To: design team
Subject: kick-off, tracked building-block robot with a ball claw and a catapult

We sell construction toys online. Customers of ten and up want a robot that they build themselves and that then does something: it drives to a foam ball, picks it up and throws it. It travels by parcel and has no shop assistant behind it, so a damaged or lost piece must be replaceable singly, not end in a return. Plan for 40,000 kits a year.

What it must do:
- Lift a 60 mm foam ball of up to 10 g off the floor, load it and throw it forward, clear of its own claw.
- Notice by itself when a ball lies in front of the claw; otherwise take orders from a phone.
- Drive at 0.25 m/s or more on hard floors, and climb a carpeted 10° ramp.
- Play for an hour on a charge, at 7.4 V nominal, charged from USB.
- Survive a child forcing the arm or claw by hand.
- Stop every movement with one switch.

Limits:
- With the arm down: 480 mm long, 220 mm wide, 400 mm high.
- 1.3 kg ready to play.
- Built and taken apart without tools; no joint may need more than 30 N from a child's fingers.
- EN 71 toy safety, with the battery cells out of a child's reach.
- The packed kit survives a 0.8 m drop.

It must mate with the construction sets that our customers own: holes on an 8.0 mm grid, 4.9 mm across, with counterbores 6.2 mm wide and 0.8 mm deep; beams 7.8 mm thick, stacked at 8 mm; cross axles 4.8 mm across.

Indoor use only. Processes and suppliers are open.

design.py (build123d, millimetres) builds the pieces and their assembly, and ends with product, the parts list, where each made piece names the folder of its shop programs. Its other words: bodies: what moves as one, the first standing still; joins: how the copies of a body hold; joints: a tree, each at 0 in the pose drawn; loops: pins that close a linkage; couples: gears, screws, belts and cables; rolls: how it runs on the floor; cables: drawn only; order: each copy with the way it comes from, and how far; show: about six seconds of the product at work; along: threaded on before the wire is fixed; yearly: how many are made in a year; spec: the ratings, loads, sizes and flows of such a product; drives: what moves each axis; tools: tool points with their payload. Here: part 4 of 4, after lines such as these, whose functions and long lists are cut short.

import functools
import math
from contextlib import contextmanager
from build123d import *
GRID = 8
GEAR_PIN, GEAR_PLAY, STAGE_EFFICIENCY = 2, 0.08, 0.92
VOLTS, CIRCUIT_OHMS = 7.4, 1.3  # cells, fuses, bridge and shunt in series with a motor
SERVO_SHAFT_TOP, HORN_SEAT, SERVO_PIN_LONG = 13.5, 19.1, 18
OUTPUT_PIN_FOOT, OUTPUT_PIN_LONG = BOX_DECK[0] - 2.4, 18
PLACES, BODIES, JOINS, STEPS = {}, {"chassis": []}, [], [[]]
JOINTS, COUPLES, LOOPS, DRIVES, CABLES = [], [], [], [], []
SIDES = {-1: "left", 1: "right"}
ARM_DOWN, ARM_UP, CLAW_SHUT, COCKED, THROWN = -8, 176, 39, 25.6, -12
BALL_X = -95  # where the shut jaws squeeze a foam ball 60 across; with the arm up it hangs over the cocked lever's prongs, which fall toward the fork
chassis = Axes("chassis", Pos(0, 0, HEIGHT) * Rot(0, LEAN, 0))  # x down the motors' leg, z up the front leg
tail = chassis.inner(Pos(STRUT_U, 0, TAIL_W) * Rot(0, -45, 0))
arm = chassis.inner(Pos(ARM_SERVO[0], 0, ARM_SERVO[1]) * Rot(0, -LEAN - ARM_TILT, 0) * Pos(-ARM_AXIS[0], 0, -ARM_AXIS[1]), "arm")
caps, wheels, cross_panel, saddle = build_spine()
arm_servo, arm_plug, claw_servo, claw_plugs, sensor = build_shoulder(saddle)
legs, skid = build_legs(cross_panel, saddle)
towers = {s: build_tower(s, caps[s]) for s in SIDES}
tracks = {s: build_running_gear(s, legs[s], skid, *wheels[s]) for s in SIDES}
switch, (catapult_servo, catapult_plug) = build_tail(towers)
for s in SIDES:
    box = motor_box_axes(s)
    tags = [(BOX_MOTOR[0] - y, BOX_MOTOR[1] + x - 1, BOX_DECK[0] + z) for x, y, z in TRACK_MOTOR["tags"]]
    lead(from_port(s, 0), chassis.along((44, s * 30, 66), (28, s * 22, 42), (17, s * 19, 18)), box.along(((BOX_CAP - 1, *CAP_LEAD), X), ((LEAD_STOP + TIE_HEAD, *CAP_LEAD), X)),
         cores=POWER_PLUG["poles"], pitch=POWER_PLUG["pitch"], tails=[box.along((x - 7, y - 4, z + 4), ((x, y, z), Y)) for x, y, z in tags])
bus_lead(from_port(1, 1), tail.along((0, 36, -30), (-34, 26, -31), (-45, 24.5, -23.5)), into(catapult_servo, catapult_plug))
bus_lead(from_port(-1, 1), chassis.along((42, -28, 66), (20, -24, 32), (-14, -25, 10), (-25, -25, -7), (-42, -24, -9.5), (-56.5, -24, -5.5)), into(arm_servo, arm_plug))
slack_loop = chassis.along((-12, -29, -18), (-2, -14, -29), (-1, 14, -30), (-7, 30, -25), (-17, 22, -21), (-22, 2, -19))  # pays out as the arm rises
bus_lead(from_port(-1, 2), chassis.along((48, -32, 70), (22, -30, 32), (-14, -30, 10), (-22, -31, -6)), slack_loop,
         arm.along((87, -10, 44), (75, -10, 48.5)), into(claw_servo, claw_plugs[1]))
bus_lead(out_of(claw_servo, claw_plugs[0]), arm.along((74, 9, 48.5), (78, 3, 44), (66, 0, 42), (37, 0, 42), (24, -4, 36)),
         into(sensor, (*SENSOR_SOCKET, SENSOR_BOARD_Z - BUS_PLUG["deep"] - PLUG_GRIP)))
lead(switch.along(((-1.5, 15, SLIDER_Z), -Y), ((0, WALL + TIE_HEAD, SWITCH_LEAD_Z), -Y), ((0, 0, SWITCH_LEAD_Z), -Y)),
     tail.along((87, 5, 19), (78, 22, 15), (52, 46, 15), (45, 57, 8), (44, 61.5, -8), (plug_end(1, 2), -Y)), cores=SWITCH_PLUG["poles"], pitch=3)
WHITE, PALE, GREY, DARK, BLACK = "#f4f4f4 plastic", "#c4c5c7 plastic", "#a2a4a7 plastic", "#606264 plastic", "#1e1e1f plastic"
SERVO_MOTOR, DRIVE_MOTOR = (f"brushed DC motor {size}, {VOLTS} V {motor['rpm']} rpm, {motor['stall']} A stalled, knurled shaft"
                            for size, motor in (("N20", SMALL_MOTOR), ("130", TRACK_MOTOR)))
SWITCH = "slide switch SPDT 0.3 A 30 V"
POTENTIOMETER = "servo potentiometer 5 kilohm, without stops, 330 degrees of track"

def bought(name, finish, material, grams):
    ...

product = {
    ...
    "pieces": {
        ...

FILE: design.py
        "Screw 25": {"bought": "TAPPING 2x25"},
        "Servo gear pin": {"bought": f"ISO2338 {GEAR_PIN}x{SERVO_PIN_LONG}"},
        "Output sleeve": bought("polymer sleeve bearing 8 x 10 x 6", DARK, "PA66", 0.2),
        "Output pin": {"bought": f"ISO2338 {GEAR_PIN}x{OUTPUT_PIN_LONG}"},
        "Motor gear pin": {"bought": "ISO2338 2x14"},
        "Servo motor": bought(SERVO_MOTOR, "zinc steel", "steel", 3.5),
        "Servo motor rotor": bought(SERVO_MOTOR, "steel", "steel", 1.5),
        "Track motor": bought(DRIVE_MOTOR, "zinc steel", "steel", 12),
        "Track motor rotor": bought(DRIVE_MOTOR, "steel", "steel", 6),
        "Potentiometer": bought(POTENTIOMETER, "zinc steel", "brass", 1),
        "Potentiometer shaft": bought(POTENTIOMETER, "steel", "steel", 0.4),

        "Bus socket": bought("JST ZH top-entry header B3B-ZR, 3 poles, 1 A", WHITE, "PA66 with tinned brass pins", 0.1),
        "Bus port": bought("JST ZH side-entry header S3B-ZR-SM4A, 3 poles, 1 A", WHITE, "PA66 with tinned brass pins", 0.2),
        "Switch port": bought("JST ZH side-entry header S2B-ZR-SM4A, 2 poles, 1 A", WHITE, "PA66 with tinned brass pins", 0.2),
        "Switch plug": bought("JST ZH plug with moulded grip, 2 poles, 1 A", BLACK, "PA66", 0.1),
        "Bus plug": bought("JST ZH plug with moulded grip, 3 poles, 1 A", BLACK, "PA66", 0.2),
        "Power socket": bought("JST PH side-entry header S2B-PH-K, 2 poles, 2 A", WHITE, "PA66 with tinned brass pins", 0.1),
        "Power plug": bought("JST PH plug with moulded grip, 2 poles, 2 A", BLACK, "PA66", 0.3),
        "Battery blades": bought("battery blade connector, 3 poles, 7 A", BLACK, "PA66 with tinned brass blades", 0.8),
        "Battery socket": bought("battery blade receptacle, 3 poles, 7 A", BLACK, "PA66", 0.6),
        "Cells": bought("lithium-polymer pack 2S 7.4 V 1200 mAh with protection board and thermistor", "aluminium", "lithium polymer", 43),
        "Slide switch": bought(SWITCH, BLACK, "PA66", 0.9),
        "Switch knob": bought(SWITCH, BLACK, "PA66", 0.1),
        "Cable tie": bought("cable tie 2.5 mm, cut off", BLACK, "PA66", 0.1),
    },
    "bodies": BODIES,
    "joins": JOINS,
    "joints": JOINTS,
    "couples": COUPLES,
    "loops": LOOPS,
    "drives": DRIVES,
    "tools": [{"on": "Claw spine-1", "at": arm.point((BALL_X, 0, GRID)), "payload_kg": 0.01}],
    "rolls": {"along": [-1, 0, 0], "wheels": [[f"{side} track", tracks[s][0]] for s, side in SIDES.items()]},
    # Supply: two cells, 7.4 V 1200 mAh, with their protection board and thermistor, on three 7 A blades; charged from USB by a step-up charger.
    # Rail VM, 6 to 8.4 V, 0.7 A in play and 4.9 A with all motors stalled: blades, a resettable fuse (holds 3 A, trips at 6 A), a 6.7 A MOSFET.
    # The slide switch, on a two-core lead with a plug of its own size, carries only that MOSFET's gate current. It is the stop: it cuts every drive.
    # Rail 3.3 V, 0.4 A in bursts: a regulator on VM, for the Bluetooth controller; each servo and the sensor have their own.
    # Track motors: a bridge each of the main board's DRV8833 (2.7 to 10.8 V, 1.5 A), limited to 1.1 A by a shunt that the controller reads,
    # a resettable fuse (holds 0.5 A), and a two-core lead with a 2 A plug.
    # Servos: on each one's board a potentiometer, a DRV8833 limited to 0.9 A by a shunt that its controller reads, and a resettable fuse
    # (holds 0.35 A). Each has its own three-core lead (VM, ground, data) with 1 A plugs, from a port whose resettable fuse trips at 1 A.
    # The infrared sensor, 20 mA, hangs on the claw servo's second socket.
    "cables": CABLES,
    "order": STEPS[0],
    "show": [
        {"move": {"arm": ARM_DOWN, "catapult": COCKED}, "seconds": 0.7},
        {"move": {"roll": 150}, "seconds": 1},
        {"move": {"claw": CLAW_SHUT}, "seconds": 0.5},
        {"move": {"arm": ARM_UP}, "seconds": 1.6},
        {"move": {"claw": 0}, "seconds": 0.5},
        {"move": {"arm": 0}, "seconds": 1.3},
        {"move": {"catapult": THROWN}, "seconds": 0.3},
    ],
    "spec": {"grams": 1150, "volts": VOLTS},
}
